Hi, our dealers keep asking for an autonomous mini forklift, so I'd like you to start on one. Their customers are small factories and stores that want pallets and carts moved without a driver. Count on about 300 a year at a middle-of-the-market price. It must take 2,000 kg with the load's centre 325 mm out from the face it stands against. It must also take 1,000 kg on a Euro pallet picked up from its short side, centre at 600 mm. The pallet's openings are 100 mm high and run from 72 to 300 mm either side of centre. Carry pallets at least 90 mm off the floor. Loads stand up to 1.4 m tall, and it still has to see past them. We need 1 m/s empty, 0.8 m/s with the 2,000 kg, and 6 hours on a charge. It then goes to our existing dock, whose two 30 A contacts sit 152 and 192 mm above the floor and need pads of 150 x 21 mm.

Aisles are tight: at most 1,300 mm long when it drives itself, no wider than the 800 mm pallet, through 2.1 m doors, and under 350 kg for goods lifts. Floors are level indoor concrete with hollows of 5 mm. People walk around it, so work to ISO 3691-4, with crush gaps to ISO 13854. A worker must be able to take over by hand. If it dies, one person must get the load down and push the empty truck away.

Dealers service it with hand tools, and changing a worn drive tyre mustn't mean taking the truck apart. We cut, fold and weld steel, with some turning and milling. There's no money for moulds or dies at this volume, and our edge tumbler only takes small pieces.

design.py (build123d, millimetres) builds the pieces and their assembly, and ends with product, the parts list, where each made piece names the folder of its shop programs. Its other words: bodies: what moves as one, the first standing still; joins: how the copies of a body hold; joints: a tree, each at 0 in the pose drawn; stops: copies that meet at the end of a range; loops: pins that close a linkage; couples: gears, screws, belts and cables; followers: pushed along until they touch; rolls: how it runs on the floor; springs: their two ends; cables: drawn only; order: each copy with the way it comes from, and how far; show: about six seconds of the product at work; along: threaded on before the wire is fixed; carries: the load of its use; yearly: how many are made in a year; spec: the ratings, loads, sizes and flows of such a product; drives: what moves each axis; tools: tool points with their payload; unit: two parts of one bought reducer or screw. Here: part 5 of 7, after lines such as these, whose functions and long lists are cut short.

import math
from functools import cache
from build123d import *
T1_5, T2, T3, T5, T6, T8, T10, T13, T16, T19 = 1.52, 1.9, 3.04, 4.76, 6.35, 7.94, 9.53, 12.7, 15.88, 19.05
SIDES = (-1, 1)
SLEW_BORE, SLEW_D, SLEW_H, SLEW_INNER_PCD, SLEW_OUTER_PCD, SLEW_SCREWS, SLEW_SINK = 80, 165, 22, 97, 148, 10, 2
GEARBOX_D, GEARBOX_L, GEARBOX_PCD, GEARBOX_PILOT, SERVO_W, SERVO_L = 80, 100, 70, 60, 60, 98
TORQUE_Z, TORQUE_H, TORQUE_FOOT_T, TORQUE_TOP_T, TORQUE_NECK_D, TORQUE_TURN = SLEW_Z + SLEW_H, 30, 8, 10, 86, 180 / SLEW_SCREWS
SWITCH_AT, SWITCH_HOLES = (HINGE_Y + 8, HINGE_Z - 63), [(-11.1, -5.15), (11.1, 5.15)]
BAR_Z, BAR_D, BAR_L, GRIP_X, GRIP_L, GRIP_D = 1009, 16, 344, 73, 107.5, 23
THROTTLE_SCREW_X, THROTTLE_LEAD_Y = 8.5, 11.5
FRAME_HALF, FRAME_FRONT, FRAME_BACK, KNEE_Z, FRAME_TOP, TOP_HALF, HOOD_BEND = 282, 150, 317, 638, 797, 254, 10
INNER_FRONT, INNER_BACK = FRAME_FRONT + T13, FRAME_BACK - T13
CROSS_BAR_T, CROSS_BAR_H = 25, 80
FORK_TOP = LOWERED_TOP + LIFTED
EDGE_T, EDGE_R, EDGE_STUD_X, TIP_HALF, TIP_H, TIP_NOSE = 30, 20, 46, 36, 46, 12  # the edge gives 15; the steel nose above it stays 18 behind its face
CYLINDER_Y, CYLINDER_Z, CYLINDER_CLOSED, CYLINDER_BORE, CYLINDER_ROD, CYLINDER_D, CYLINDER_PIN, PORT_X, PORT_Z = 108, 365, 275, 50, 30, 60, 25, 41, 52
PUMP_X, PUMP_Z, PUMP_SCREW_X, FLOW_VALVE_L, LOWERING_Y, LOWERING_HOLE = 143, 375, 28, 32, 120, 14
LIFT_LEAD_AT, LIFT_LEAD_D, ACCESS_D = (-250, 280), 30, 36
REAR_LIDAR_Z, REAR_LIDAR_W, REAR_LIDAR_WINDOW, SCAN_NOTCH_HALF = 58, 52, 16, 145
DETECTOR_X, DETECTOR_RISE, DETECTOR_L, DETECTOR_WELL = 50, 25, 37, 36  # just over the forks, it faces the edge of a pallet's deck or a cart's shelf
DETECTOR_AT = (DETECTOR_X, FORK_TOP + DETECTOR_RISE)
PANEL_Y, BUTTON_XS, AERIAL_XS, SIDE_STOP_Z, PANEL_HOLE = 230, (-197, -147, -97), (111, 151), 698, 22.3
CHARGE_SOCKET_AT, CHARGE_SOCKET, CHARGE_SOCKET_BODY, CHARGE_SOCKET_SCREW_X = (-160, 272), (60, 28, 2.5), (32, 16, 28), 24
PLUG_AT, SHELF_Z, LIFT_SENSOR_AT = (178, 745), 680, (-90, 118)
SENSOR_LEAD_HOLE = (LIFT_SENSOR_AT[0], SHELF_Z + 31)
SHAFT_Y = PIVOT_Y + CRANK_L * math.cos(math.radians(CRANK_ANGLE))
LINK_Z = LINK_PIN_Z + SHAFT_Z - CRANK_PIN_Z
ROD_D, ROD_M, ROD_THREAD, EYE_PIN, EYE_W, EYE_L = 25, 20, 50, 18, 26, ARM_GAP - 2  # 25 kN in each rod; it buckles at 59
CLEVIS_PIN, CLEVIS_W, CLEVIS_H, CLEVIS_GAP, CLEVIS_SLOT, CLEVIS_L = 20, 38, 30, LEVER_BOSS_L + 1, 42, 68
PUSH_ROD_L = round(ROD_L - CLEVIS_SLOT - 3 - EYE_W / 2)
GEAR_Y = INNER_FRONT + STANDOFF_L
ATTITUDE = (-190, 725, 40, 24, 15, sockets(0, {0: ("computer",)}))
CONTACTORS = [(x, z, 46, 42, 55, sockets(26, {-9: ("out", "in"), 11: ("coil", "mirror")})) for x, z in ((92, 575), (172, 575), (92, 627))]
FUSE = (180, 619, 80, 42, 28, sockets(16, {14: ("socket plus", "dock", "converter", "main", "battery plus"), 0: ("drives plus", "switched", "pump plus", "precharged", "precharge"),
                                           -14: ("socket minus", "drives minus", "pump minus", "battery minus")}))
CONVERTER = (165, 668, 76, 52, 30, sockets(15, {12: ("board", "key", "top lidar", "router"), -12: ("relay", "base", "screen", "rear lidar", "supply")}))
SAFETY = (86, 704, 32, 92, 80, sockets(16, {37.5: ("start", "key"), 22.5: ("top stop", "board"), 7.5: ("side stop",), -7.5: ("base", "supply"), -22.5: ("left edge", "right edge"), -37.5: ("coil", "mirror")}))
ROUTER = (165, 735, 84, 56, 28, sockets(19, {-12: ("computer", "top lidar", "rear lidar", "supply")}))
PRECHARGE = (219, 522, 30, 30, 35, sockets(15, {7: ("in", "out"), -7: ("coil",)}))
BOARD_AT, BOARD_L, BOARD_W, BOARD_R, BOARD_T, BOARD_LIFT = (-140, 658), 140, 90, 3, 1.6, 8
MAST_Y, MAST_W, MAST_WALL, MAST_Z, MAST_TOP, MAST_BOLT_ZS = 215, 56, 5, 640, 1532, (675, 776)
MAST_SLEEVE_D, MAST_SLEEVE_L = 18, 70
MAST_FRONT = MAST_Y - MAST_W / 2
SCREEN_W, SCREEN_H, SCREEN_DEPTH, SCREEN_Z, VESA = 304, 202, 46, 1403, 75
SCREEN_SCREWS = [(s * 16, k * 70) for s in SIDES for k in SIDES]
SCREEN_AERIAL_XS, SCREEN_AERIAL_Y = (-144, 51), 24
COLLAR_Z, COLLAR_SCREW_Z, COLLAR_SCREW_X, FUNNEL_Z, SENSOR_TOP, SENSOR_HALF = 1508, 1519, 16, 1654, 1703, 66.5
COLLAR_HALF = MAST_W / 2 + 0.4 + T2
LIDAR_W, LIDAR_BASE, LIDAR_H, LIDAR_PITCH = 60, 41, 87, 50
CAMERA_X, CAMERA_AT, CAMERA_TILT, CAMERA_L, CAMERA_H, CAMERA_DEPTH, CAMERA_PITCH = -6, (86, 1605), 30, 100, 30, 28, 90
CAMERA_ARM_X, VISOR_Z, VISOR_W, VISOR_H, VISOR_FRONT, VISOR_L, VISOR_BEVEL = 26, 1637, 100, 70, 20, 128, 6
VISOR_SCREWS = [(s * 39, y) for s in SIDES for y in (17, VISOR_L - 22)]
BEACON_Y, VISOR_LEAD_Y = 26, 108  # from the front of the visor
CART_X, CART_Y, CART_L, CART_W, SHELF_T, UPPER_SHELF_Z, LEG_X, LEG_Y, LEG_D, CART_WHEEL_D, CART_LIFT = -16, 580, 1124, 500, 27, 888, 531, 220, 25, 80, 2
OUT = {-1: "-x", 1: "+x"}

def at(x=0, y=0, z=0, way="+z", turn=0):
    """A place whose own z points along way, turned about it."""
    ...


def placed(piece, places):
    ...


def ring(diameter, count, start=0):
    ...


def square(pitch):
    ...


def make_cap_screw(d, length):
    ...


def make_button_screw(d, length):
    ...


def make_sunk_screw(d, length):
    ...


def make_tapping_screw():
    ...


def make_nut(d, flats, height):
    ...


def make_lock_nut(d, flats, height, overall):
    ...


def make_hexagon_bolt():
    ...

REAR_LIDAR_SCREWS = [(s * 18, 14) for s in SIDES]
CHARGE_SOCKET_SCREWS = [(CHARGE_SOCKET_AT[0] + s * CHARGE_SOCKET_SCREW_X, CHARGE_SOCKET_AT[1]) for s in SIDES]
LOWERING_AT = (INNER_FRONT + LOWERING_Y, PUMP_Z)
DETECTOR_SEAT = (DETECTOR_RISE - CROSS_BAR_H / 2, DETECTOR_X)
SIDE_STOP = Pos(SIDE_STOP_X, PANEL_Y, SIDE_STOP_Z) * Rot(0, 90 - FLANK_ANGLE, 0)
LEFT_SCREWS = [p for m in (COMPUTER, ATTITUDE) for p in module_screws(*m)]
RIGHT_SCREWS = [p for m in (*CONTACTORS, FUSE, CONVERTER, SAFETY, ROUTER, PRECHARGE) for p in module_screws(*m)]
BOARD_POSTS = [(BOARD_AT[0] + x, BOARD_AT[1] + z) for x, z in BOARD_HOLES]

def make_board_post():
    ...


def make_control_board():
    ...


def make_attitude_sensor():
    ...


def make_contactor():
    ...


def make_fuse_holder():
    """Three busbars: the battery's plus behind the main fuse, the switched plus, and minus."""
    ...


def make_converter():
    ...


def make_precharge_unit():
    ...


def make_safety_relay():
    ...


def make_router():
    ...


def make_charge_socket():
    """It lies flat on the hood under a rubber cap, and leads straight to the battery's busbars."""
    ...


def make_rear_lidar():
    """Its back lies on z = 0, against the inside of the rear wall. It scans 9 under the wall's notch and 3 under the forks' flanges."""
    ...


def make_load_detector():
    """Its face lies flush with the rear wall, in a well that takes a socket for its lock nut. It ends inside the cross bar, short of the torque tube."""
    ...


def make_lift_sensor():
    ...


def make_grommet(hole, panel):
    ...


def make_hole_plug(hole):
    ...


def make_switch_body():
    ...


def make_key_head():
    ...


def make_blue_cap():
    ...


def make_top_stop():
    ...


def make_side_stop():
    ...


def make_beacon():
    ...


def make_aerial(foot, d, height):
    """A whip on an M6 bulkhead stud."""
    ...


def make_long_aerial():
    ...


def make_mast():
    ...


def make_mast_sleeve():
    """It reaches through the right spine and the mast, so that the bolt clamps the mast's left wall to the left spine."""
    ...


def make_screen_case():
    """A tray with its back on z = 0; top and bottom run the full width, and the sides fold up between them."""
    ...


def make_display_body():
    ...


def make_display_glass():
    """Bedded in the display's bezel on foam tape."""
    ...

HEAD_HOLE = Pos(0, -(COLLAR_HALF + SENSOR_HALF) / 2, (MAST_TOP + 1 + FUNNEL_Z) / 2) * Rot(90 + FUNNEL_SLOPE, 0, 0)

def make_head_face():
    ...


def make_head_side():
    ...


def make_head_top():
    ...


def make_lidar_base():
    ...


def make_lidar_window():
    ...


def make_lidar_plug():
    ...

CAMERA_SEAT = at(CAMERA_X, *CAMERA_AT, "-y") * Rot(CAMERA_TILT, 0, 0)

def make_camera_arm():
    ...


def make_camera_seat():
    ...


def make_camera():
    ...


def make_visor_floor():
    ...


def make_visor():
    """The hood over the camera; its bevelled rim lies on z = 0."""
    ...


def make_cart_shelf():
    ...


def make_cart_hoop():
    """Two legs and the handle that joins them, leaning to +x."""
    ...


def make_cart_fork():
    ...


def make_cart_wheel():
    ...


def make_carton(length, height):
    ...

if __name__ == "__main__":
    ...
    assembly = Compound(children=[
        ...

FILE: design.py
        at(ATTITUDE[0], GEAR_Y, ATTITUDE[1], "+y") * make_attitude_sensor(),  # Attitude sensor-1
        *placed(make_contactor(), [at(m[0], GEAR_Y, m[1], "+y") for m in CONTACTORS]),  # Contactor
        at(FUSE[0], GEAR_Y, FUSE[1], "+y") * make_fuse_holder(),  # Fuse holder-1
        at(CONVERTER[0], GEAR_Y, CONVERTER[1], "+y") * make_converter(),  # Converter-1
        at(SAFETY[0], GEAR_Y, SAFETY[1], "+y") * make_safety_relay(),  # Safety relay-1
        at(ROUTER[0], GEAR_Y, ROUTER[1], "+y") * make_router(),  # Router-1

        at(PRECHARGE[0], GEAR_Y, PRECHARGE[1], "+y") * make_precharge_unit(),  # Precharge unit-1
        *placed(make_cap_screw(4, 6), [at(x, GEAR_Y + 2, z, "+y") for x, z in LEFT_SCREWS + RIGHT_SCREWS]),  # Module screw
        *placed(make_board_post(), [at(x, GEAR_Y, z, "+y") for x, z in BOARD_POSTS]),  # Board post
        at(BOARD_AT[0], GEAR_Y + BOARD_LIFT, BOARD_AT[1], "+y") * make_control_board(),  # Control board-1
        *placed(make_cap_screw(3, 6), [at(x, GEAR_Y + BOARD_LIFT + BOARD_T, z, "+y") for x, z in BOARD_POSTS]),  # Board screw
        at(0, INNER_BACK, REAR_LIDAR_Z, "-y") * make_rear_lidar(),  # Rear lidar-1
        *placed(make_sunk_screw(4, 20), [at(x, FRAME_BACK, REAR_LIDAR_Z + z, "+y") for x, z in REAR_LIDAR_SCREWS]),  # Rear lidar screw
        at(DETECTOR_AT[0], FRAME_BACK, DETECTOR_AT[1], "-y") * make_load_detector(),  # Load detector-1
        at(*LIFT_SENSOR_AT, SHELF_Z - 49) * make_lift_sensor(),  # Lift sensor-1
        *placed(make_nut(18, 24, 4), [at(DETECTOR_AT[0], INNER_BACK, DETECTOR_AT[1], "+y")] + [at(*LIFT_SENSOR_AT, z) for z in (SHELF_Z + T5, SHELF_Z - 4)]),  # Barrel nut
        at(PLUG_AT[0], FRAME_FRONT, PLUG_AT[1], "-y") * make_hole_plug(22),  # Hole plug-1
        *placed(make_hole_plug(ACCESS_D), [at(s * FRAME_HALF, SHAFT_Y, LINK_Z, OUT[s]) for s in SIDES]),  # Access plug
        *placed(make_hole_plug(LOWERING_HOLE), [at(s * FRAME_HALF, *LOWERING_AT, OUT[s]) for s in SIDES]),  # Lowering plug
        at(SENSOR_LEAD_HOLE[0], GEAR_Y, SENSOR_LEAD_HOLE[1], "+y") * make_grommet(12, T5),  # Plate grommet-1
        at(LIFT_LEAD_AT[0], FRAME_FRONT, LIFT_LEAD_AT[1], "-y") * make_grommet(LIFT_LEAD_D, T13),  # Wall grommet-1
        at(*CHARGE_SOCKET_AT, FRAME_TOP) * make_charge_socket(),  # Charge socket-1
        *placed(make_sunk_screw(4, 8), [at(x, y, FRAME_TOP + CHARGE_SOCKET[2]) for x, y in CHARGE_SOCKET_SCREWS]),  # Charge socket screw
        at(BUTTON_XS[0], PANEL_Y, FRAME_TOP) * make_switch_body(),  # Key switch-1
        at(BUTTON_XS[0], PANEL_Y, FRAME_TOP + 25) * make_key_head(),  # Key head-1
        at(BUTTON_XS[1], PANEL_Y, FRAME_TOP) * make_switch_body(),  # Start button-1
        at(BUTTON_XS[1], PANEL_Y, FRAME_TOP + 25) * make_blue_cap(),  # Start cap-1
        at(BUTTON_XS[2], PANEL_Y, FRAME_TOP) * make_top_stop(),  # Top stop button-1
        SIDE_STOP * make_side_stop(),  # Side stop button-1
        *placed(make_nut(22, 26, 4), [at(x, PANEL_Y, FRAME_TOP - T5, "-z") for x in BUTTON_XS] + [SIDE_STOP * at(z=-T5, way="-z"), at(CAMERA_X, VISOR_FRONT + BEACON_Y, VISOR_Z)]),  # Switch nut
        *placed(make_aerial(8, 5.5, 56), [at(x, PANEL_Y, FRAME_TOP) for x in AERIAL_XS]),  # Wireless aerial
        # mast, screen and sensor head
        at(0, MAST_Y, MAST_Z) * make_mast(),  # Mast-1
        *placed(make_hexagon_bolt(), [at(-MAST_W / 2 - T13, MAST_Y, z, "-x") for z in MAST_BOLT_ZS]),  # Mast bolt
        *placed(make_mast_sleeve(), [at(MAST_WALL - MAST_W / 2, MAST_Y, z, "+x") for z in MAST_BOLT_ZS]),  # Mast sleeve
        *placed(make_lock_nut(10, 16, 8.4, 11.4), [at(MAST_WALL - MAST_W / 2 + MAST_SLEEVE_L, MAST_Y, z, "+x") for z in MAST_BOLT_ZS]),  # Mast nut
        at(0, MAST_FRONT, SCREEN_Z, "-y") * make_screen_case(),  # Screen case-1
        *placed(make_button_screw(5, 8), [at(x, MAST_FRONT - T1_5, SCREEN_Z + z, "-y") for x, z in SCREEN_SCREWS]),  # Screen screw
        at(0, MAST_FRONT - T1_5, SCREEN_Z, "-y") * make_display_body(),  # Display body-1
        at(0, MAST_FRONT - SCREEN_DEPTH + 1, SCREEN_Z, "-y") * make_display_glass(),  # Display glass-1
        *placed(make_button_screw(4, 8), [at(x, MAST_FRONT, SCREEN_Z + z, "+y") for x, z in square(VESA)]),  # Display screw
        at(SCREEN_AERIAL_XS[0], MAST_FRONT - SCREEN_AERIAL_Y, SCREEN_Z + SCREEN_H / 2) * make_long_aerial(),  # Long aerial-1
        at(SCREEN_AERIAL_XS[1], MAST_FRONT - SCREEN_AERIAL_Y, SCREEN_Z + SCREEN_H / 2) * make_aerial(8, 3, 35),  # Short aerial-1
        *placed(make_nut(6, 10, 3.2), [at(x, PANEL_Y, FRAME_TOP - T5, "-z") for x in AERIAL_XS]
                + [at(x, MAST_FRONT - SCREEN_AERIAL_Y, SCREEN_Z + SCREEN_H / 2 - T1_5, "-z", 30) for x in SCREEN_AERIAL_XS]),  # Aerial nut
        *placed(make_head_face(), [at(0, MAST_Y, 0, turn=a) for a in (0, 180)]),  # Head face
        *placed(make_head_side(), [at(0, MAST_Y, 0, turn=a) for a in (90, 270)]),  # Head side
        *placed(make_grommet(14, T2), [at(0, MAST_Y, 0, turn=a) * HEAD_HOLE for a in (0, 180)]),  # Head grommet
        at(0, MAST_Y, SENSOR_TOP - T5) * make_head_top(),  # Head top-1
        *placed(make_button_screw(5, 8), [at(s * COLLAR_SCREW_X, MAST_Y + k * COLLAR_HALF, COLLAR_SCREW_Z, "+y" if k > 0 else "-y") for k in SIDES for s in SIDES]),  # Collar screw
        at(0, MAST_Y, SENSOR_TOP) * make_lidar_base(),  # Top lidar base-1
        at(0, MAST_Y, SENSOR_TOP + LIDAR_BASE) * make_lidar_window(),  # Top lidar window-1
        at(0, MAST_Y - LIDAR_W / 2, SENSOR_TOP) * make_lidar_plug(),  # Top lidar plug-1
        *placed(make_cap_screw(3, 16), [at(x, MAST_Y + y, SENSOR_TOP + 10) for x, y in square(LIDAR_PITCH)]),  # Lidar screw
        *placed(make_camera_arm(), [at(s * CAMERA_ARM_X - T3 / 2, 0, 0, "+x") for s in SIDES]),  # Camera arm
        CAMERA_SEAT * Pos(0, 0, -T3) * make_camera_seat(),  # Camera seat-1
        CAMERA_SEAT * make_camera(),  # Camera-1
        *placed(make_cap_screw(3, 25), [CAMERA_SEAT * at(s * CAMERA_PITCH / 2, 0, CAMERA_DEPTH - 7) for s in SIDES]),  # Camera screw
        at(CAMERA_X, VISOR_FRONT, VISOR_Z - T3) * make_visor_floor(),  # Visor floor-1
        at(CAMERA_X, VISOR_FRONT + BEACON_Y, VISOR_Z - T3, "-z") * make_beacon(),  # Beacon-1
        at(0, VISOR_FRONT + VISOR_LEAD_Y, VISOR_Z) * make_grommet(12, T3),  # Visor grommet-1
        at(CAMERA_X, VISOR_FRONT, VISOR_Z) * make_visor(),  # Visor-1
        *placed(make_tapping_screw(), [at(CAMERA_X + x, VISOR_FRONT + y, VISOR_Z - T3, "-z") for x, y in VISOR_SCREWS]),  # Visor screw
        # the load
        *placed(make_cart_shelf(), [at(CART_X, CART_Y, z) for z in (FORK_TOP, UPPER_SHELF_Z)]),  # Cart shelf
        *placed(make_cart_hoop(), [at(CART_X + s * LEG_X, CART_Y, 0, turn=90 - s * 90) for s in SIDES]),  # Cart hoop
        *placed(make_cart_fork(), [at(CART_X + s * LEG_X, CART_Y + k * LEG_Y) for s in SIDES for k in SIDES]),  # Cart fork
        *placed(make_cart_wheel(), [at(CART_X + s * (LEG_X - 5), CART_Y + k * LEG_Y, CART_WHEEL_D / 2 + CART_LIFT) for s in SIDES for k in SIDES]),  # Cart wheel
        at(-8, CART_Y, FORK_TOP + SHELF_T) * make_carton(975, 407),  # Lower carton-1
        *placed(make_carton(463, 447), [at(-47 + s * 233.5, CART_Y, UPPER_SHELF_Z + SHELF_T) for s in SIDES]),  # Upper carton
    ])


# ---------------------------------------------------------------- the parts list

BLACK, ORANGE = "#2b2b2b paint", "#f6612d paint"


def made(name, material, finish, **more):
    return {name: {"folder": name.lower().replace(" ", "_"), "material": material, "finish": finish, **more}}


def bought(name, finish=None, material=None, grams=None, **more):
    return {key: value for key, value in {"bought": name, "finish": finish, "material": material, "grams": grams, **more}.items() if value}


def thread(male, d, pitch, start, end):
    return {"male": male, "d": d, "pitch": pitch, "from": list(start), "to": list(end)}


def copies(name, count):
    return [f"{name}-{k + 1}" for k in range(count)]


pieces = {
    # drive base
    **made("Deck", "structural steel S355", BLACK),
    **made("Deck rib", "structural steel S355", BLACK),
    **made("Tower", "structural steel S355", BLACK),
    **made("Cylinder lug", "structural steel S355", BLACK),
    **made("Caster tube", "structural steel S355", BLACK),
    **made("Caster gusset", "structural steel S355", BLACK),
    **made("Wing bracket", "mild steel S235", BLACK),
    **made("Charge bracket", "mild steel S235", BLACK),
    **made("Steering stop", "structural steel S355", BLACK),
    **made("Gear skirt", "mild steel S235", BLACK),
    **made("Tie post", "mild steel S235", BLACK),
    **made("Loop post", "mild steel S235", BLACK),
    **made("Loop guide", "mild steel S235", BLACK),
    **made("Loop clamp", "acetal (POM)", "black plastic"),
    "Loop clamp screw": bought("ISO4762 M4x20"),
    "Steering loop tie": bought("cable tie 4.8 x 200, nylon, 220 N", "black plastic", "pa6", 0.7, flexible=True),
    "Fork lead tie": bought("cable tie 4.8 x 200, nylon, 220 N", "black plastic", "pa6", 0.6, flexible=True),
    "Deck grommet": bought("cable grommet, bore 16, groove 20 x 19", "black rubber", "rubber", 3.4),
    "Kingpin bush": bought("wrapped composite bush 22 x 25 x 20", "tin-plated steel", "mild steel strip with sintered bronze and PTFE lining", 16.6),
    **made("Caster spring", "spring steel", "blackened steel"),
    **made("Pressure sleeve", "mild steel S235", "zinc steel"),
    **made("Pressure plate", "mild steel S235", "zinc steel"),
    "Pressure bolt": bought("ISO4762 M8x130"),
    # casters
    **made("Caster plate", "structural steel S355", BLACK),
    **made("Kingpin", "structural steel S355", "bright steel"),
    **made("Caster cheek", "structural steel S355", BLACK),
    **made("Caster cheek mirrored", "structural steel S355", BLACK),
    **made("Spring cap", "phosphor bronze", "bronze"),
    "Cap screw": bought("ISO4762 M8x20"),
    **made("Caster axle", "steel C45", "bright steel"),
    "Caster screw": bought("ISO10642 M8x20", "blackened steel"),
    "Caster bearing inner": bought("BEARING 6204"),
    "Caster bearing outer": bought("BEARING 6204"),
    "Caster wheel": bought("polyurethane wheel 96 x 48 on a steel core, seats for 6204, 400 kg", "black rubber", "polyurethane on steel", 1050),
    **made("Spacer ring", "phosphor bronze", "bronze"),
    **made("Caster spacer", "mild steel S235", "zinc steel"),
    # steering
    "Steering bearing outer": bought("bolted crossed roller bearing 80 x 165 x 22, sealed, through holes in both rings, static 50.9 kN", "ground steel", "bearing steel", 1479),
    "Steering bearing inner": bought("bolted crossed roller bearing 80 x 165 x 22, sealed, through holes in both rings, static 50.9 kN", "ground steel", "bearing steel", 1121),
    "Slew screw": bought("ISO4762 M5x30"),
    **made("Motor plate", "structural steel S355", "zinc steel"),
    "Motor plate screw": bought("ISO4762 M8x25"),
    "Motor plate dowel": bought("ISO2338 6x20"),
    **made("Pinion guard", "steel DC01", BLACK),
    **made("Guard sleeve", "mild steel S235", "zinc steel"),
    "Guard screw": bought("ISO4762 M5x45"),
    "Steering gearbox housing": bought("planetary gearbox 80 frame, 40:1, 110 N m, keyed shaft 20 in taper roller bearings for 4 kN radial", "black anodised aluminium", "steel", 1700, threads=[thread(False, 6, 1, (x, y, 0), (x, y, 13)) for x, y in ring(GEARBOX_PCD, 4)]
            + [thread(False, 4, 0.7, (x, y, GEARBOX_L), (x, y, GEARBOX_L - 10)) for x, y in ring(70, 4, 45)]),
    "Steering gearbox output": bought("planetary gearbox 80 frame, 40:1, 110 N m, keyed shaft 20 in taper roller bearings for 4 kN radial", "ground steel", "steel", 850),
    "Steering gearbox input": bought("planetary gearbox 80 frame, 40:1, 110 N m, keyed shaft 20 in taper roller bearings for 4 kN radial", "ground steel", "steel", 90),
    "Gearbox screw": bought("ISO4762 M6x20"),
    "Steering servo case": bought("servo motor 48 V 400 W, 1.27 N m, 3000 rpm, 60 frame, absolute encoder", "black paint", "aluminium and steel", 1050),
    "Steering servo rotor": bought("servo motor 48 V 400 W, 1.27 N m, 3000 rpm, 60 frame, absolute encoder", "ground steel", "steel with magnets", 350),
    "Servo key": bought("parallel key DIN6885 A 5 x 5 x 16, steel C45", "bright steel", "steel C45", 2.93),
    "Servo screw": bought("ISO4762 M4x16"),
    **made("Steering pinion", "alloy steel 42CrMo4", "blackened steel"),
    "Pinion key": bought("parallel key DIN6885 A 6 x 6 x 20, steel C45", "bright steel", "steel C45", 5.29),
    "Pinion screw": bought("ISO4026 M6x8", "blackened steel"),
    "Home sensor": bought("inductive sensor M12 x 1, 24 V, 4 mm", "nickel", "brass", 30, threads=[thread(True, 12, 1, (0, 0, 0), (0, 0, 45))]),
    "Sensor nut": bought("panel nut M12 x 1, 17 across flats", "nickel", "brass", 4.6, threads=[thread(False, 12, 1, (0, 0, 0), (0, 0, 4))]),
    **made("Ring gear", "alloy steel 42CrMo4", "blackened steel"),
    "Yoke screw": bought("ISO4762 M8x30"),
    "Stop screw": bought("ISO4762 M10x16"),
    "Torque sensor": bought("hollow flange torque sensor 110 x 30, bore 56, 200 N m, bending 500 N m, 24 V, analogue", "stainless steel", "stainless steel", 1250,
                            threads=[thread(False, 5, 0.8, (x, y, TORQUE_H), (x, y, TORQUE_H - TORQUE_TOP_T)) for x, y in ring(SLEW_INNER_PCD, SLEW_SCREWS)]),
    "Torque sensor screw": bought("ISO4762 M5x40"),
    **made("Column flange", "structural steel S355", BLACK),
    "Column screw": bought("ISO4762 M5x16"),
    **made("Column tube", "mild steel S235", BLACK),
    "Column liner": bought("rubber cable sleeve 28 x 32 x 11", "black rubber", "rubber", 2.5),
    **made("Column cap", "structural steel S355", BLACK),
    **made("Column stem", "mild steel S235", BLACK),
    # drive unit
    **made("Motor housing", "steel C45", "blackened steel"),
    "Motor lead sleeve": bought("rubber cable sleeve 10 x 14 x 19", "black rubber", "rubber", 1.7),
    "Shaft seal": bought("rotary shaft seal 25 x 40 x 7, type A, nbr", "black rubber", "rubber", 11.8),
    "Drive stator": bought("frameless brushless motor 85 x 50, 48 V 850 W, 3.2 N m, 2500 rpm, Hall sensors", "steel", "laminated silicon steel", 1250),
    "Drive winding": bought("frameless brushless motor 85 x 50, 48 V 850 W, 3.2 N m, 2500 rpm, Hall sensors", "copper", "copper, potted", 105),
    "Drive rotor": bought("frameless brushless motor 85 x 50, 48 V 850 W, 3.2 N m, 2500 rpm, Hall sensors", "nickel", "steel ring with neodymium magnets", 500),
    **made("Rotor shaft", "alloy steel 42CrMo4", "ground steel"),
    "Rotor bearing inner": bought("BEARING 6002"),
    "Rotor bearing outer": bought("BEARING 6002"),
    **made("Motor cheek", "aluminium 6061-T6", BLACK),
    "Cheek screw": bought("ISO4762 M5x20", "blackened steel"),
    "Drive encoder case": bought("incremental kit encoder 56, bore 10, 2500 lines, 5 V", "black plastic", "pbt", 35),
    "Drive encoder disc": bought("incremental kit encoder 56, bore 10, 2500 lines, 5 V", "aluminium", "aluminium", 8),
    "Encoder screw": bought("ISO4762 M3x12"),
    **made("Yoke strap", "structural steel S355", BLACK),
    "Strap screw": bought("ISO4762 M8x20", "blackened steel"),
    **made("Yoke block", "mild steel S235", "blackened steel"),
    "Motor plug": bought("latching motor connector, 3 poles 75 A and 12 signal poles, IP65", "black plastic", "pa6", 45),
    "Motor plug screw": bought("ISO4762 M4x8"),
    "Right wheel bearing inner": bought("ball bearing 61820-2RS, 100 x 125 x 13", "ground steel", "bearing steel", 135),
    "Right wheel bearing outer": bought("ball bearing 61820-2RS, 100 x 125 x 13", "ground steel", "bearing steel", 175),
    "Left wheel bearing inner": bought("ball bearing 61912-2RS, 60 x 85 x 13", "ground steel", "bearing steel", 85),
    "Left wheel bearing outer": bought("ball bearing 61912-2RS, 60 x 85 x 13", "ground steel", "bearing steel", 115),
    **made("Wheel hub", "structural steel S355", "blackened steel"),
    "Drive tyre": bought("polyurethane drive tyre 210 x 75 on a bolt-on iron rim, pilot 150, 8 holes on 138, 1000 kg", "black rubber", "polyurethane on cast iron", 4100),
    "Rim screw": bought("ISO10642 M6x20", "blackened steel"),
    **made("Gear lid", "aluminium 6061-T6", BLACK),
    "Hub seal": bought("rotary shaft seal 110 x 130 x 8, with dust lip, nbr", "black rubber", "rubber", 45),
    "Gear lid screw": bought("ISO4762 M4x25", "blackened steel"),
    "Gear lid top screw": bought("ISO10642 M4x12", "blackened steel"),
    **made("Wheel gear", "alloy steel 42CrMo4", "blackened steel"),
    "Hub screw": bought("ISO4762 M6x20"),
    **made("Wheel spacer", "mild steel S235", "blackened steel"),
    **made("Gear case", "aluminium 6061-T6", BLACK),
    "Neck screw": bought("ISO10642 M6x25", "blackened steel"),
    **made("Layshaft", "alloy steel 42CrMo4", "ground steel"),
    "Layshaft main bearing inner": bought("cylindrical roller bearing NJ204 E, 20 x 47 x 14, static 22.8 kN", "ground steel", "bearing steel", 35),
    "Layshaft main bearing outer": bought("cylindrical roller bearing NJ204 E, 20 x 47 x 14, static 22.8 kN", "ground steel", "bearing steel", 78),
    "Layshaft end bearing inner": bought("cylindrical roller bearing NJ202 E, 15 x 35 x 11, static 10.2 kN", "ground steel", "bearing steel", 15),
    "Layshaft end bearing outer": bought("cylindrical roller bearing NJ202 E, 15 x 35 x 11, static 10.2 kN", "ground steel", "bearing steel", 34),
    **made("First gear", "alloy steel 42CrMo4", "blackened steel"),
    "Drive key": bought("parallel key DIN6885 A 5 x 5 x 12, steel C45", "bright steel", "steel C45", 2.14),
    "Case dowel": bought("ISO2338 5x16"),
    **made("Gear cover", "aluminium 6061-T6", BLACK),
    "Gear cover screw": bought("ISO4762 M5x35", "blackened steel"),
    "Gear cover low screw": bought("ISO4762 M5x30", "blackened steel"),
    "Brake seal": bought("rotary shaft seal 15 x 21 x 3, type G, nbr", "black rubber", "rubber", 0.5),
    "Grease nipple": bought("grease nipple M6, DIN 71412 A, straight", "zinc steel", "zinc steel", 3.1, threads=[thread(True, 6, 1, (0, 0, -5.5), (0, 0, 0))]),
    "Grease vent": bought("grease relief vent M6, 0.2 bar", "zinc steel", "steel", 2.5, threads=[thread(True, 6, 1, (0, 0, -5.5), (0, 0, 0))]),
    "Brake body": bought("slim spring-applied truck brake, 10 N m, 24 V 25 W, bore 14, 97 x 31, with friction flange and hand release", "black paint", "mild steel S235", 1200),
    "Brake disc": bought("slim spring-applied truck brake, 10 N m, 24 V 25 W, bore 14, 97 x 31, with friction flange and hand release", "black linings", "steel hub, aluminium disc with linings", 100),
    "Brake release screw": bought("slim spring-applied truck brake, 10 N m, 24 V 25 W, bore 14, 97 x 31, with friction flange and hand release", "blackened steel", "steel", 4),
    "Brake screw": bought("ISO4762 M4x35"),
    "Traction drive": bought("brushless motor drive 48 V, 30 A, 75 A peak, 24 V logic supply and brake switch, CAN, inputs for quick stop, safe direction and safe torque off", "aluminium", "aluminium", 750),
    "Steering drive": bought("servo drive 48 V, 15 A, 40 A peak, 24 V logic supply and sensor outlet, analogue and home inputs, CAN, quick stop and safe torque off inputs", "aluminium", "aluminium", 650),
    "Power block": bought("covered two-pole busbar block, 58 V 150 A, seven ways for 10 mm2", "red plastic", "pbt and copper", 110),
    "Signal block": bought("passive distribution box, 24 V 6 A, eight keyed plugs", "grey plastic", "pbt", 60),
    "Drive screw": bought("ISO4762 M5x12"),
    # orange cover and charging contacts
    **made("Drive cover", "steel DC01", ORANGE),
    **made("Cover top", "steel DC01", ORANGE),
    **made("Finger shield", "mild steel S235", BLACK),
    "Shield screw": bought("ISO7380 M5x12", "blackened steel"),
    "Top flap": bought("self-adhesive rubber strip 39 x 2, oil-resistant NBR, 264 long", "black rubber", "rubber NBR", 25),
    "Side flap": bought("clip-on edge seal for 2 mm sheet with a lip of 28, oil-resistant NBR, 314 long", "black rubber", "rubber NBR", 42),
    "Wing screw": bought("ISO7380 M4x8", "blackened steel"),
    **made("Charge plate", "mild steel S235", BLACK),
    "Charge screw": bought("ISO7380 M4x10", "blackened steel"),
    **made("Contact block", "phenolic laminate", "black plastic"),
    "Block nut": bought("ISO10511 M4"),
    "Block screw": bought("ISO4762 M4x16", "blackened steel"),
    **made("Charging strip", "copper", "copper"),
    "Strip screw": bought("ISO10642 M6x25", "stainless steel"),
    "Cable lug": bought("ring terminal M6 for 10 mm2", "tin", "copper", 4),
    **made("Contact sleeve", "copper", "copper"),
    "Lug washer": bought("conical spring washer DIN 6796, 6.4 x 14 x 1.5", "zinc steel", "spring steel", 1.4),
    "Lug nut": bought("ISO4032 M6"),
    "Strip nut": bought("ISO7040 M6"),
    # tiller
    **made("Foot plate", "structural steel S355", BLACK),
    **made("Foot cheek", "structural steel S355", BLACK),
    **made("Strut lug", "structural steel S355", BLACK),
    **made("Tiller box", "steel DC01", ORANGE),
    **made("Tiller box top", "steel DC01", ORANGE),
    "Box screw": bought("ISO7380 M4x8", "blackened steel"),
    "Tiller switch": bought("lever microswitch V3, roller lever, 5 A 250 V, with nut plate", "black plastic", "pbt", 9, threads=[thread(False, 3, 0.5, (x, y, 0), (x, y, 10.3)) for x, y in SWITCH_HOLES]),
    "Switch lever": bought("lever microswitch V3, roller lever, 5 A 250 V, with nut plate", "stainless steel", "stainless steel", 1.2),
    "Switch washer": bought("ISO7089 M3", "blackened steel"),
    "Switch screw": bought("ISO7380 M3x16", "blackened steel"),
    **made("Tiller pin", "steel C45", "ground steel"),
    "Tiller clip": bought("shaft circlip DIN 471 16 x 1, groove 15.2 x 1.1", "blackened spring steel", "spring steel", 0.8, flexible=True),
    "Tiller stop": bought("ISO2338 8x65"),
    "Strut screw": bought("shoulder screw 6 x 6.5, M5", "blackened steel", "steel", 4, threads=[thread(True, 5, 0.8, (0, 0, -6), (0, 0, 0))]),
    **made("Tiller post", "mild steel S235", BLACK),
    **made("Tiller cam", "structural steel S355", BLACK),
    **made("Tiller hub", "mild steel S235", BLACK),
    "Tiller bush": bought("wrapped composite bush 16 x 18 x 15", "tin-plated steel", "mild steel strip with sintered bronze and PTFE lining", 6.0),
    **made("Post plate", "mild steel S235", BLACK),
    "Post grommet": bought("rubber cable sleeve 10 x 14 x 5", "black rubber", "rubber", 0.4),
    **made("Tiller head", "aluminium 6061-T6", BLACK),
    "Head screw": bought("ISO10642 M5x16", "blackened steel"),
    "Handle module": bought("potted CAN input module 24 V, 2 analogue and 4 switch inputs", "black plastic", "epoxy", 14),
    **made("Head lid", "steel DC01", BLACK),
    "Lid screw": bought("ISO7380 M3x8", "blackened steel"),
    **made("Handlebar", "mild steel S235", "blackened steel"),
    "Bar screw": bought("ISO4026 M5x16", "blackened steel"),
    "Thumb throttle": bought("Hall thumb throttle for a 16 mm bar, 5 V", "black plastic", "pa6", 12, threads=[thread(False, 4, 0.7, (0, -BAR_D / 2, THROTTLE_SCREW_X), (0, -14.5, THROTTLE_SCREW_X))]),
    "Throttle screw": bought("ISO4026 M4x6", "blackened steel"),
    "Grip": bought("flanged handlebar grip 16 x 107", "black rubber", "rubber", 35),
    "Lift button": bought("raise and lower rocker button M12, 24 V", "black plastic", "pa6", 12, threads=[thread(True, 12, 1, (0, 0, -10), (0, 0, 0))]),
    "Mode button": bought("creep speed push button M12, 24 V", "black plastic", "pa6", 9, threads=[thread(True, 12, 1, (0, 0, -10), (0, 0, 0))]),
    "Horn button": bought("horn push button M12, 24 V", "black plastic", "pa6", 7, threads=[thread(True, 12, 1, (0, 0, -10), (0, 0, 0))]),
    "Strut pin": bought("ISO2338 6x50", "blackened steel"),
    "Strut spacer": bought("nylon spacer sleeve 6.2 x 10 x 19", "black plastic", "pa6", 1),
    "Gas spring tube": bought("gas spring with eyes 6/15, stroke 60, length 185, 200 N", "black paint", "mild steel S235", 53),
    "Gas spring rod": bought("gas spring with eyes 6/15, stroke 60, length 185, 200 N", "blackened steel", "steel C35", 27),
    # fork frame
    **made("Front wall", "structural steel S355", BLACK),
    **made("Heel plate", "structural steel S355", BLACK),
    **made("Rear wall", "structural steel S355", BLACK),
    **made("Lidar skid", "mild steel S235", BLACK),
    **made("Side plate", "structural steel S355", BLACK),
    **made("Shaft boss", "structural steel S355", BLACK),
    **made("Cross bar", "structural steel S355", BLACK, threads=[thread(False, 18, 1, (CROSS_BAR_T / 2, *DETECTOR_SEAT), (-CROSS_BAR_T / 2, *DETECTOR_SEAT))]),
    **made("Left spine", "structural steel S355", BLACK),
    **made("Right spine", "structural steel S355", BLACK),
    **made("Link lug", "structural steel S355", BLACK),
    **made("Battery tray", "mild steel S235", BLACK),
    **made("Battery roof", "mild steel S235", BLACK),
    **made("Hood", "mild steel S235", BLACK),
    **made("Sensor shelf", "mild steel S235", BLACK),
    "Shelf stud": bought("ISO4762 M5x25", "blackened steel"),
    **made("Fork", "structural steel S355", BLACK),
    **made("Pivot collar", "structural steel S355", BLACK),
    **made("Fork conduit", "mild steel S235", BLACK),
    **made("Tip rim", "mild steel S235", BLACK),
    **made("Tip plate", "structural steel S355", BLACK),
    "Tip laser": bought("flat laser distance sensor 26 x 16 x 8, 24 V, 2 m", "black plastic", "pbt", 8),
    "Tip laser screw": bought("ISO7380 M3x12", "blackened steel"),
    "Safety edge": bought("pressure-sensitive safety bumper 120 x 45 x 30, 2 channels, switches in 3 mm, two M6 studs", "black rubber", "rubber", 110,
                          threads=[thread(True, 6, 1, (s * EDGE_STUD_X, 0, -10), (s * EDGE_STUD_X, 0, 0)) for s in SIDES]),
    "Edge nut": bought("ISO4032 M6"),
    **made("Rear cover", "steel DC01", BLACK),
    "Rear screw": bought("ISO7380 M4x8", "blackened steel"),
    # lift linkage
    **made("Cross shaft", "alloy steel 42CrMo4", "blackened steel"),
    "Shaft screw": bought("ISO4026 M6x10", "blackened steel"),
    **made("Torque tube", "structural steel S355", BLACK),
    **made("Crank hub", "structural steel S355", BLACK),
    **made("Bell crank", "structural steel S355", BLACK),
    "Shaft bush": bought("wrapped composite bush 25 x 28 x 25", "tin-plated steel", "mild steel strip with sintered bronze and PTFE lining", 23.4),
    **made("Lever boss", "structural steel S355", BLACK),
    "Lever bush": bought("wrapped composite bush 20 x 23 x 25", "tin-plated steel", "mild steel strip with sintered bronze and PTFE lining", 19.0),
    **made("Upper link", "structural steel S355", BLACK),
    "Link bush": bought("wrapped composite bush 20 x 23 x 15", "tin-plated steel", "mild steel strip with sintered bronze and PTFE lining", 11.4),
    **made("Link pin", "steel C45", "ground steel"),
    "Link clip": bought("shaft circlip DIN 471 20 x 1.2, groove 19 x 1.3", "blackened spring steel", "spring steel", 1.3, flexible=True),
    **made("Clevis", "steel C45", "blackened steel", threads=[thread(False, ROD_M, 1.5, (CLEVIS_L, 0, 0), (CLEVIS_SLOT, 0, 0))]),
    **made("Clevis pin", "alloy steel 42CrMo4", "ground steel"),
    "Clevis clip": bought("shaft circlip DIN 471 20 x 1.2, groove 19 x 1.3", "blackened spring steel", "spring steel", 1.3, flexible=True),
    "Rod nut": bought("ISO4035 M20x1.5"),
    **made("Push rod", "structural steel S355", "blackened steel", threads=[thread(True, ROD_M, 1.5, (0, 0, PUSH_ROD_L), (0, 0, PUSH_ROD_L - ROD_THREAD))]),
    **made("Rod eye", "structural steel S355", "blackened steel"),
    **made("Eye pin", "alloy steel 42CrMo4", "ground steel"),
    **made("Arm cheek", "structural steel S355", BLACK),
    **made("Arm web", "structural steel S355", BLACK),
    **made("Pivot boss", "structural steel S355", BLACK),
    "Pivot bush": bought("wrapped composite bush 20 x 23 x 20", "tin-plated steel", "mild steel strip with sintered bronze and PTFE lining", 15.2),
    "Ear bush": bought("wrapped composite bush 18 x 20 x 20", "tin-plated steel", "mild steel strip with sintered bronze and PTFE lining", 8.9),
    **made("Arm pivot", "alloy steel 42CrMo4", "ground steel"),
    "Pivot clip": bought("shaft circlip DIN 471 20 x 1.2, groove 19 x 1.3", "blackened spring steel", "spring steel", 1.3, flexible=True),
    **made("Roller axle", "steel C45", "ground steel"),
    "Axle clip": bought("shaft circlip DIN 471 20 x 1.2, groove 19 x 1.3", "blackened spring steel", "spring steel", 1.3, flexible=True),
    "Roller bearing inner": bought("BEARING 6204"),
    "Roller bearing outer": bought("BEARING 6204"),
    **made("Roller spacer", "mild steel S235", "zinc steel"),
    "Load roller": bought("polyurethane load roller 74 x 78 on a steel core, seats for 6204, 900 kg", "black rubber", "polyurethane on steel", 900),
    # hydraulics
    "Cylinder barrel": bought("hydraulic cylinder 50/30 x 120, single acting, filtered breather on the rod side, hose-burst valve in its port, tube eyes for 25 mm pins, 180 bar", "black paint", "steel", 2500, threads=[thread(False, 13.2, 1.337, (PORT_X, 0, PORT_Z), (PORT_X - 12, 0, PORT_Z))]),
    "Cylinder rod": bought("hydraulic cylinder 50/30 x 120, single acting, filtered breather on the rod side, hose-burst valve in its port, tube eyes for 25 mm pins, 180 bar", "chrome", "steel, hard chromed", 1900),
    **made("Cylinder pin", "steel C45", "ground steel"),
    "Cylinder clip": bought("shaft circlip DIN 471 25 x 1.2, groove 23.9 x 1.3", "blackened spring steel", "spring steel", 1.9, flexible=True),
    "Power pack": bought("hydraulic power pack 48 V 800 W, gear pump 1.0 cc, 0.7 l tank, check, 140 bar relief and 24 V lowering valve, hand lowering screw", "aluminium", "aluminium and steel", 6200, threads=[thread(False, 13.2, 1.337, (0, 0, 0), (0, 12, 0))]
            + [thread(False, 8, 1.25, (s * PUMP_SCREW_X, 0, 0), (s * PUMP_SCREW_X, 17, 0)) for s in SIDES]),
    "Pump screw": bought("ISO4762 M8x25"),
    "Flow valve": bought("pressure-compensated lowering valve G1/4, male and female, 3 l/min, free flow back, 250 bar", "zinc steel", "steel", 70,
                         threads=[thread(True, 13.2, 1.337, (0, 0, -10), (0, 0, 0)), thread(False, 13.2, 1.337, (0, 0, FLOW_VALVE_L), (0, 0, FLOW_VALVE_L - 12))]),
    "Hose elbow": bought("adjustable hydraulic elbow G1/4, 315 bar", "zinc steel", "steel", 70, threads=[thread(True, 13.2, 1.337, (0, 0, -10), (0, 0, 0))]),
    # electrics
    "Battery": bought("LiFePO4 battery pack 48 V 40 Ah (16 cells, 2048 Wh) with protection board and thermistor, slide-in case", "black paint", "steel case", 18500),
    **made("Battery slide", "acetal (POM)", "black plastic"),
    "Slide screw": bought("ISO10642 M4x10", "blackened steel"),
    "Battery socket": bought("blind-mate battery socket, 2 poles 100 A and CAN", "grey plastic", "pc", 90),
    "Socket screw": bought("ISO4762 M4x10"),
    "Thumb screw": bought("knurled thumb screw M6 x 10 with nylon locking patch", "zinc steel", "steel", 14, threads=[thread(True, 6, 1, (0, 0, -10), (0, 0, 0))]),
    **made("Logic plate", "mild steel S235", "zinc steel"),
    **made("Power plate", "mild steel S235", "zinc steel"),
    "Standoff": bought("STANDOFF M4x12"),
    "Face screw": bought("ISO7380 M4x20", "blackened steel"),
    "Computer": bought("fanless x86 industrial computer 24 V 35 W, Ethernet, USB, HDMI, CAN", "aluminium", "aluminium", 950),
    "Attitude sensor": bought("three-axis attitude sensor, USB", "blue anodised aluminium", "aluminium", 35),
    "Contactor": bought("DC contactor 48 V 150 A, 24 V coil, mirror contact", "black plastic", "pbt", 300),
    "Fuse holder": bought("covered busbar and fuse block 58 V 150 A, 14 ways, with fuses of 80, 40, 25, 10 and 2 A", "red plastic", "pbt and copper", 190),
    "Converter": bought("DC converter 48 V to 24 V 10 A, six fused outputs, with remote on and off", "aluminium", "aluminium", 280),
    "Safety relay": bought("configurable safety relay 24 V, PL e, 8 two-channel inputs, monitored reset and feedback loop, 6 safe outputs of 2 A with delays", "yellow plastic", "pa6", 260),
    "Router": bought("wireless router with Ethernet switch 24 V 5 W", "grey paint", "steel", 220),
    "Precharge unit": bought("precharge unit 48 V: relay with 24 V coil, 2 A fuse and 47 ohm 25 W resistor", "black plastic", "pbt", 55),
    "Module screw": bought("ISO4762 M4x6"),
    "Board post": bought("hexagon standoff M3 x 8, male and female", "brass", "brass", 1.8, threads=[thread(True, 3, 0.5, (0, 0, -5), (0, 0, 0)), thread(False, 3, 0.5, (0, 0, BOARD_LIFT), (0, 0, 2))]),
    **made("Control board", "FR4", "green"),
    "Board screw": bought("ISO4762 M3x6"),
    "Rear lidar": bought("2D lidar 25 m, 24 V 3 W, Ethernet", "black plastic", "aluminium", 180, threads=[thread(False, 4, 0.7, (x, y, 0), (x, y, 10)) for x, y in REAR_LIDAR_SCREWS]),
    "Rear lidar screw": bought("ISO10642 M4x20", "blackened steel"),
    "Load detector": bought("photoelectric load-seated sensor M18 x 1, short body with fixed lead, 24 V", "black plastic", "pbt", 40, threads=[thread(True, 18, 1, (0, 0, 0), (0, 0, DETECTOR_L))]),
    "Lift sensor": bought("laser distance sensor M18 x 1, 24 V, analogue", "black plastic", "pbt", 45, threads=[thread(True, 18, 1, (0, 0, 4), (0, 0, 58))]),
    "Barrel nut": bought("panel nut M18 x 1, 24 across flats", "blackened steel", "brass", 8.2, threads=[thread(False, 18, 1, (0, 0, 0), (0, 0, 4))]),
    "Hole plug": bought("rubber blanking plug 22", "black rubber", "rubber", 4),
    "Access plug": bought("rubber blanking plug 36", "black rubber", "rubber", 11),
    "Lowering plug": bought("rubber blanking plug 14", "black rubber", "rubber", 2),
    "Charge socket": bought("flush panel charging socket with rubber cap, 2 poles, 60 V 30 A, touch-proof", "black plastic", "pa6", 30),
    "Charge socket screw": bought("ISO10642 M4x8", "blackened steel"),
    "Plate grommet": bought("cable grommet, bore 8, groove 12 x 5", "black rubber", "rubber", 0.8),
    "Wall grommet": bought("cable grommet, bore 26, groove 30 x 13", "black rubber", "rubber", 4.1),
    "Key switch": bought("panel key switch 22 mm, 3 positions (off, auto, manual), 4 poles, 60 V 1 A", "stainless steel", "stainless steel", 45, threads=[thread(True, 22, 1, (0, 0, -16), (0, 0, 0))]),
    "Key head": bought("panel key switch 22 mm, 3 positions (off, auto, manual), 4 poles, 60 V 1 A", "black plastic", "pa6", 8),
    "Start button": bought("panel start button 22 mm, 2 NO, 24 V 3 A, blue", "stainless steel", "stainless steel", 45, threads=[thread(True, 22, 1, (0, 0, -16), (0, 0, 0))]),
    "Start cap": bought("panel start button 22 mm, 2 NO, 24 V 3 A, blue", "#3f7be0 plastic", "pc", 4),
    "Top stop button": bought("emergency stop button 22 mm, 32 mm head, twist release, 2 NC", "#d42a2a plastic", "pa6", 45, threads=[thread(True, 22, 1, (0, 0, -16), (0, 0, 0))]),

    "Side stop button": bought("emergency stop button 22 mm, 53 mm head, twist release, 2 NC", "#e02a2a plastic", "pa6", 60, threads=[thread(True, 22, 1, (0, 0, -16), (0, 0, 0))]),
    "Switch nut": bought("panel nut M22 x 1, 26 across flats", "nickel", "brass", 6.9, threads=[thread(False, 22, 1, (0, 0, 0), (0, 0, 4))]),
    "Wireless aerial": bought("stub antenna 2.4 and 5 GHz, M6 bulkhead", "black plastic", "tpe on brass", 6, threads=[thread(True, 6, 1, (0, 0, -9), (0, 0, 0))]),
    # mast, screen and sensor head
    **made("Mast", "mild steel S235", BLACK),
    "Mast bolt": bought("ISO4017 M10x100"),
    **made("Mast sleeve", "structural steel S355", "zinc steel"),
    "Mast nut": bought("ISO7040 M10"),
    **made("Screen case", "steel DC01", BLACK),
    "Screen screw": bought("ISO7380 M5x8", "blackened steel"),
    "Display body": bought("open-frame touch display 10.1 inch, 24 V 8 W, VESA 75", "#2b2b2b plastic", "aluminium", 1050, threads=[thread(False, 4, 0.7, (x, y, 0), (x, y, 9)) for x, y in square(VESA)]),
    "Display glass": bought("open-frame touch display 10.1 inch, 24 V 8 W, VESA 75", "#1c3148 plastic", "glass", 110),
    "Display screw": bought("ISO7380 M4x8", "blackened steel"),
    "Long aerial": bought("whip antenna 4G, M6 bulkhead", "black plastic", "tpe on brass", 20, threads=[thread(True, 6, 1, (0, 0, -9), (0, 0, 0))]),
    "Short aerial": bought("stub antenna 433 MHz, M6 bulkhead", "black plastic", "tpe on brass", 4, threads=[thread(True, 6, 1, (0, 0, -9), (0, 0, 0))]),
    "Aerial nut": bought("ISO4035 M6"),
    **made("Head face", "steel DC01", BLACK),
    **made("Head side", "steel DC01", BLACK),
    "Head grommet": bought("cable grommet, bore 10, groove 14 x 2", "black rubber", "rubber", 0.9),
    **made("Head top", "mild steel S235", BLACK),
    "Collar screw": bought("ISO7380 M5x8", "stainless steel"),
    "Top lidar base": bought("2D lidar 50 m, 24 V 4 W, Ethernet", "#d2d2d2 paint", "aluminium", 170),
    "Top lidar window": bought("2D lidar 50 m, 24 V 4 W, Ethernet", "black plastic", "pc", 50),
    "Top lidar plug": bought("2D lidar 50 m, 24 V 4 W, Ethernet", "black plastic", "pa6", 10),
    "Lidar screw": bought("ISO4762 M3x16"),
    **made("Camera arm", "mild steel S235", BLACK),
    **made("Camera seat", "mild steel S235", BLACK),
    "Camera": bought("3D depth camera, USB 5 V 3 W", "#242424 plastic", "aluminium", 95),
    "Camera screw": bought("ISO4762 M3x25", "blackened steel"),
    **made("Visor floor", "mild steel S235", BLACK),
    "Beacon": bought("flashing beacon with 85 dB sounder, 22 mm, 24 V 3 W, blue", "#1c2740 plastic", "pc", 30, threads=[thread(True, 22, 1, (0, 0, -16), (0, 0, 0))]),
    "Visor grommet": bought("cable grommet, bore 8, groove 12 x 3", "black rubber", "rubber", 0.7),
    **made("Visor", "ABS", "#2b2b2b plastic"),
    "Visor screw": bought("TAPPING 3.5x13", "blackened steel"),
    # the load
    "Cart shelf": bought("two-shelf material cart 1124 x 500", "#507cdc paint", "steel", 7000, prop=True),
    "Cart hoop": bought("two-shelf material cart 1124 x 500", "stainless steel", "stainless steel", 2600, prop=True),
    "Cart fork": bought("two-shelf material cart 1124 x 500", "zinc steel", "steel", 150, prop=True),
    "Cart wheel": bought("two-shelf material cart 1124 x 500", "black rubber", "rubber", 180, prop=True),
    "Lower carton": bought("filled carton 975 x 440 x 407", "#d6b187 paint", "card", 12000, prop=True),
    "Upper carton": bought("filled carton 463 x 440 x 447", "#d6b187 paint", "card", 6000, prop=True),
}

bodies = {
    "base": ["Deck-1", "Deck rib-1", *copies("Tower", 4), *copies("Cylinder lug", 2), *copies("Caster tube", 2), *copies("Caster gusset", 2),
        *copies("Wing bracket", 2), "Charge bracket-1", *copies("Steering stop", 2), *copies("Gear skirt", 2), "Loop guide-1", "Loop post-1",
        "Loop clamp-1", *copies("Loop clamp screw", 2), "Steering loop tie-1", *copies("Deck grommet", 2), *copies("Kingpin bush", 4), *copies("Caster spring", 2),
        *copies("Pressure sleeve", 4), *copies("Pressure plate", 2), *copies("Pressure bolt", 4), "Steering bearing outer-1", *copies("Slew screw", 10),
        "Motor plate-1", *copies("Motor plate dowel", 2), *copies("Motor plate screw", 4), "Pinion guard-1", *copies("Guard sleeve", 2), *copies("Guard screw", 2),
        "Steering gearbox housing-1", *copies("Gearbox screw", 4), "Steering servo case-1", *copies("Servo screw", 4), "Home sensor-1", "Sensor nut-1",
        "Sensor nut-2", "Traction drive-1", "Steering drive-1", "Power block-1", "Signal block-1", *copies("Drive screw", 8), "Drive cover-1", "Cover top-1", *copies("Wing screw", 2),
        *copies("Finger shield", 2), *copies("Shield screw", 4), *copies("Top flap", 2), *copies("Side flap", 2), *copies("Contact sleeve", 2), *copies("Lug washer", 2), *copies("Lug nut", 2),
        "Charge plate-1", *copies("Charge screw", 4), "Contact block-1", *copies("Block nut", 2), *copies("Block screw", 2), *copies("Charging strip", 2),
        *copies("Strip screw", 4), *copies("Cable lug", 2), *copies("Strip nut", 2), "Link pin-1", "Link pin-2", "Link pin-3", "Link pin-4", "Link clip-1",
        "Link clip-2", "Link clip-3", "Link clip-4", "Link clip-5", "Link clip-6", "Link clip-7", "Link clip-8", "Cylinder pin-1", "Cylinder clip-1",
        "Cylinder clip-2"],
    "left caster": ["Caster plate-1", "Kingpin-1", "Caster cheek-1", "Caster cheek mirrored-1", "Spring cap-1", "Cap screw-1", "Caster axle-1", "Caster screw-1",
        "Caster screw-2", "Caster bearing inner-1", "Caster bearing inner-2", "Caster spacer-1", "Spacer ring-1", "Spacer ring-2"],
    "right caster": ["Caster plate-2", "Kingpin-2", "Caster cheek-2", "Caster cheek mirrored-2", "Spring cap-2", "Cap screw-2", "Caster axle-2", "Caster screw-3",
        "Caster screw-4", "Caster bearing inner-3", "Caster bearing inner-4", "Caster spacer-2", "Spacer ring-3", "Spacer ring-4"],
    "left caster wheel": ["Caster bearing outer-1", "Caster bearing outer-2", "Caster wheel-1"],
    "right caster wheel": ["Caster bearing outer-3", "Caster bearing outer-4", "Caster wheel-2"],
    "left roller arm": ["Spacer ring-5", "Spacer ring-6", "Arm cheek-1", "Arm cheek-2", "Arm web-1", "Pivot boss-1", "Pivot boss-2", "Pivot bush-1", "Pivot bush-2",
        "Eye pin-1", "Roller spacer-1", "Roller axle-1", "Axle clip-1", "Axle clip-2", "Roller bearing inner-1", "Roller bearing inner-2"],
    "right roller arm": ["Spacer ring-7", "Spacer ring-8", "Arm cheek-3", "Arm cheek-4", "Arm web-2", "Pivot boss-3", "Pivot boss-4", "Pivot bush-3", "Pivot bush-4",
        "Eye pin-2", "Roller spacer-2", "Roller axle-2", "Axle clip-3", "Axle clip-4", "Roller bearing inner-3", "Roller bearing inner-4"],
    "fork frame": [*copies("Pivot collar", 4), *copies("Fork conduit", 4), *copies("Tie post", 2), *copies("Fork lead tie", 2), *copies("Tip laser screw", 4), "Lidar skid-1",
        "Loop clamp-2", "Loop clamp screw-3", "Loop clamp screw-4", *copies("Lowering plug", 2), "Charge socket-1", *copies("Charge socket screw", 2),
        "Battery roof-1", *copies("Battery slide", 2), *copies("Slide screw", 4), *copies("Shelf stud", 3), *copies("Access plug", 2), "Flow valve-1",
        "Precharge unit-1", "Beacon-1", "Visor grommet-1", "Front wall-1",
        "Heel plate-1", "Rear wall-1", *copies("Side plate", 2), *copies("Shaft boss", 2), "Cross bar-1", "Left spine-1", "Right spine-1",
        *copies("Link lug", 4), "Battery tray-1", "Hood-1", "Sensor shelf-1", *copies("Fork", 2), *copies("Tip rim", 2), *copies("Tip plate", 2),
        *copies("Tip laser", 2), *copies("Safety edge", 2), *copies("Edge nut", 4), "Rear cover-1", *copies("Rear screw", 10), "Cross shaft-1",
        *copies("Shaft screw", 2), "Link pin-5", "Link pin-6", "Link clip-9", "Link clip-10", "Link clip-11", "Link clip-12", *copies("Arm pivot", 2),
        *copies("Pivot clip", 4), "Cylinder pin-2", "Cylinder clip-3", "Cylinder clip-4", "Power pack-1", *copies("Pump screw", 2), "Hose elbow-2",
        "Battery-1", "Battery socket-1", *copies("Socket screw", 2), *copies("Thumb screw", 2), "Logic plate-1", "Power plate-1", *copies("Standoff", 11),
        *copies("Face screw", 11), "Computer-1", "Attitude sensor-1", *copies("Contactor", 3), "Fuse holder-1", "Converter-1", "Safety relay-1", "Router-1",
        *copies("Module screw", 20), *copies("Board post", 4), "Control board-1", *copies("Board screw", 4), "Rear lidar-1", *copies("Rear lidar screw", 2),
        "Load detector-1", "Lift sensor-1", *copies("Barrel nut", 3), "Hole plug-1", "Plate grommet-1", "Wall grommet-1", "Key switch-1",
        "Key head-1", "Start button-1", "Start cap-1", "Top stop button-1", "Side stop button-1", *copies("Switch nut", 5), *copies("Wireless aerial", 2),
        "Mast-1", *copies("Mast bolt", 2), *copies("Mast sleeve", 2), *copies("Mast nut", 2), "Screen case-1", *copies("Screen screw", 4), "Display body-1",
        "Display glass-1", *copies("Display screw", 4), "Long aerial-1", "Short aerial-1", *copies("Aerial nut", 4), *copies("Head face", 2),
        *copies("Head side", 2), *copies("Head grommet", 2), "Head top-1", *copies("Collar screw", 4), "Top lidar base-1", "Top lidar window-1",
        "Top lidar plug-1", *copies("Lidar screw", 4), *copies("Camera arm", 2), "Camera seat-1", "Camera-1", *copies("Camera screw", 2), "Visor floor-1",
        "Visor-1", *copies("Visor screw", 4), *copies("Cart shelf", 2), *copies("Cart hoop", 2), *copies("Cart fork", 4), *copies("Cart wheel", 4),
        "Lower carton-1", *copies("Upper carton", 2)],
    "steering": ["Steering bearing inner-1", "Ring gear-1", *copies("Yoke screw", 6), "Stop screw-1", "Column flange-1", *copies("Column screw", 10), "Column tube-1",
        "Torque sensor-1", *copies("Torque sensor screw", 10), "Yoke block-1", "Yoke strap-1", *copies("Strap screw", 6), "Motor plug-1", *copies("Motor plug screw", 2),
        "Gear lid-1", "Hub seal-1", *copies("Gear lid screw", 5), *copies("Gear lid top screw", 4), "Brake seal-1", "Grease nipple-1", "Grease vent-1",
        "Column liner-1", "Column cap-1", "Column stem-1", "Motor housing-1", "Motor lead sleeve-1", "Shaft seal-1", "Drive stator-1",
        *copies("Drive winding", 2), *copies("Rotor bearing outer", 2), "Motor cheek-1", *copies("Cheek screw", 6), "Drive encoder case-1",
        *copies("Encoder screw", 2), "Right wheel bearing inner-1", "Left wheel bearing inner-1", "Wheel spacer-1", "Gear case-1", *copies("Neck screw", 6),
        "Layshaft main bearing outer-1", "Layshaft end bearing outer-1", *copies("Case dowel", 2), "Gear cover-1", *copies("Gear cover screw", 4), *copies("Gear cover low screw", 2),
        "Brake body-1", *copies("Brake release screw", 2), *copies("Brake screw", 3), "Foot plate-1", *copies("Foot cheek", 2), "Strut lug-1", "Tiller box-1", "Tiller box top-1",
        *copies("Box screw", 4), *copies("Tiller switch", 2), *copies("Switch washer", 4), *copies("Switch screw", 4), "Tiller pin-1",
        *copies("Tiller clip", 2), "Tiller stop-1", "Strut screw-1"],
    "pinion": ["Steering gearbox output-1", "Steering pinion-1", "Pinion key-1", "Pinion screw-1"],
    "steering rotor": ["Steering gearbox input-1", "Steering servo rotor-1", "Servo key-1"],
    "drive rotor": ["Drive rotor-1", "Rotor shaft-1", *copies("Rotor bearing inner", 2), "Drive encoder disc-1", "Drive key-2", "Brake disc-1"],
    "drive wheel": ["Right wheel bearing outer-1", "Left wheel bearing outer-1", "Wheel hub-1", "Drive tyre-1", *copies("Rim screw", 8), "Wheel gear-1", *copies("Hub screw", 8)],
    "layshaft": ["Layshaft-1", "Layshaft main bearing inner-1", "Layshaft end bearing inner-1", "First gear-1", "Drive key-1"],
    "left switch lever": ["Switch lever-1"],
    "right switch lever": ["Switch lever-2"],
    "tiller": ["Tiller post-1", *copies("Tiller cam", 2), "Tiller hub-1", *copies("Tiller bush", 2), "Post plate-1", "Post grommet-1", "Tiller head-1",
        *copies("Head screw", 2), "Handle module-1", "Head lid-1", *copies("Lid screw", 4), "Handlebar-1", *copies("Bar screw", 2),
        *copies("Thumb throttle", 2), *copies("Throttle screw", 2), *copies("Grip", 2), "Lift button-1", "Mode button-1", "Horn button-1", "Strut pin-1",
        *copies("Strut spacer", 2)],
    "strut tube": ["Gas spring tube-1"],
    "strut rod": ["Gas spring rod-1"],
    "crank": ["Torque tube-1", *copies("Crank hub", 2), *copies("Bell crank", 2), *copies("Shaft bush", 2), *copies("Lever boss", 2), *copies("Lever bush", 2), "Link bush-1", "Link bush-2"],
    "left link": ["Upper link-1", "Link bush-3", "Link bush-5"],
    "right link": ["Upper link-2", "Link bush-4", "Link bush-6"],
    "left rod": ["Clevis-1", "Clevis pin-1", "Clevis clip-1", "Clevis clip-2", "Rod nut-1", "Push rod-1", "Rod eye-1", "Ear bush-1", "Ear bush-2"],
    "right rod": ["Clevis-2", "Clevis pin-2", "Clevis clip-3", "Clevis clip-4", "Rod nut-2", "Push rod-2", "Rod eye-2", "Ear bush-3", "Ear bush-4"],
    "left roller": ["Roller bearing outer-1", "Roller bearing outer-2", "Load roller-1"],
    "right roller": ["Roller bearing outer-3", "Roller bearing outer-4", "Load roller-2"],
    "barrel": ["Cylinder barrel-1", "Hose elbow-1"],
    "ram": ["Cylinder rod-1"],
}


# ---------------------------------------------------------------- how it holds together, moves and goes together

X, Y, Z = [1, 0, 0], [0, 1, 0], [0, 0, 1]
FROM = {"+x": X, "-x": [-1, 0, 0], "+y": Y, "-y": [0, -1, 0], "+z": Z, "-z": [0, 0, -1]}
SPINES = ["Left spine-1", "Right spine-1"]
HANDS = (("left", -1, 1), ("right", 1, 2))  # name, side, number of the copy


def joined(kind, first, second):
    """Joins copy to copy down both lists; the shorter list's copies take an equal share of the other's."""
    first, second = ([c] if isinstance(c, str) else c for c in (first, second))
    count = max(len(first), len(second))
    return [[first[k * len(first) // count], second[k * len(second) // count], kind] for k in range(count)]


def put(what, way=None, travel=30, **more):
    step = {"put": [what] if isinstance(what, str) else what, **more}
    return {**step, "from": FROM[way] if isinstance(way, str) else list(way), "travel": travel} if way else step


def each_side(name, travel=30, first=1):
    """Two copies that come from the left and from the right."""
    return [put(f"{name}-{first}", "-x", travel), put(f"{name}-{first + 1}", "+x", travel)]


def group(name, *steps):
    return {"group": name, "steps": list(steps)}


def rings(name, number=1):
    return [f"{name} inner-{number}", f"{name} outer-{number}"]


def hinge(name, on, moves, point, axis=X, **more):
    return {"name": name, "type": "hinge", "on": on, "moves": moves, "at": list(point), "axis": axis, **more}


def heading(place, own=(0, 0, 1)):
    return list((place * Pos(*own)).position - place.position)


def caster_steps(n):
    two = 2 * n - 1
    return [group(f"caster fork {n}", put(f"Caster plate-{n}"), put(f"Kingpin-{n}", "+z"), put([f"Caster cheek-{n}", f"Caster cheek mirrored-{n}"], "-z")),
            group(f"caster wheel {n}", put(f"Caster wheel-{n}"), put(rings("Caster bearing", two), "-x"), put(f"Caster spacer-{n}", "+x", 35), put(rings("Caster bearing", two + 1), "+x"),
                  put(f"Caster axle-{n}", "+x", 60), *each_side("Spacer ring", 15, two)),
            group(f"caster {n}", put(f"@caster fork {n}"), put(f"@caster wheel {n}", "-z", 110), *each_side("Caster screw", 30, two))]
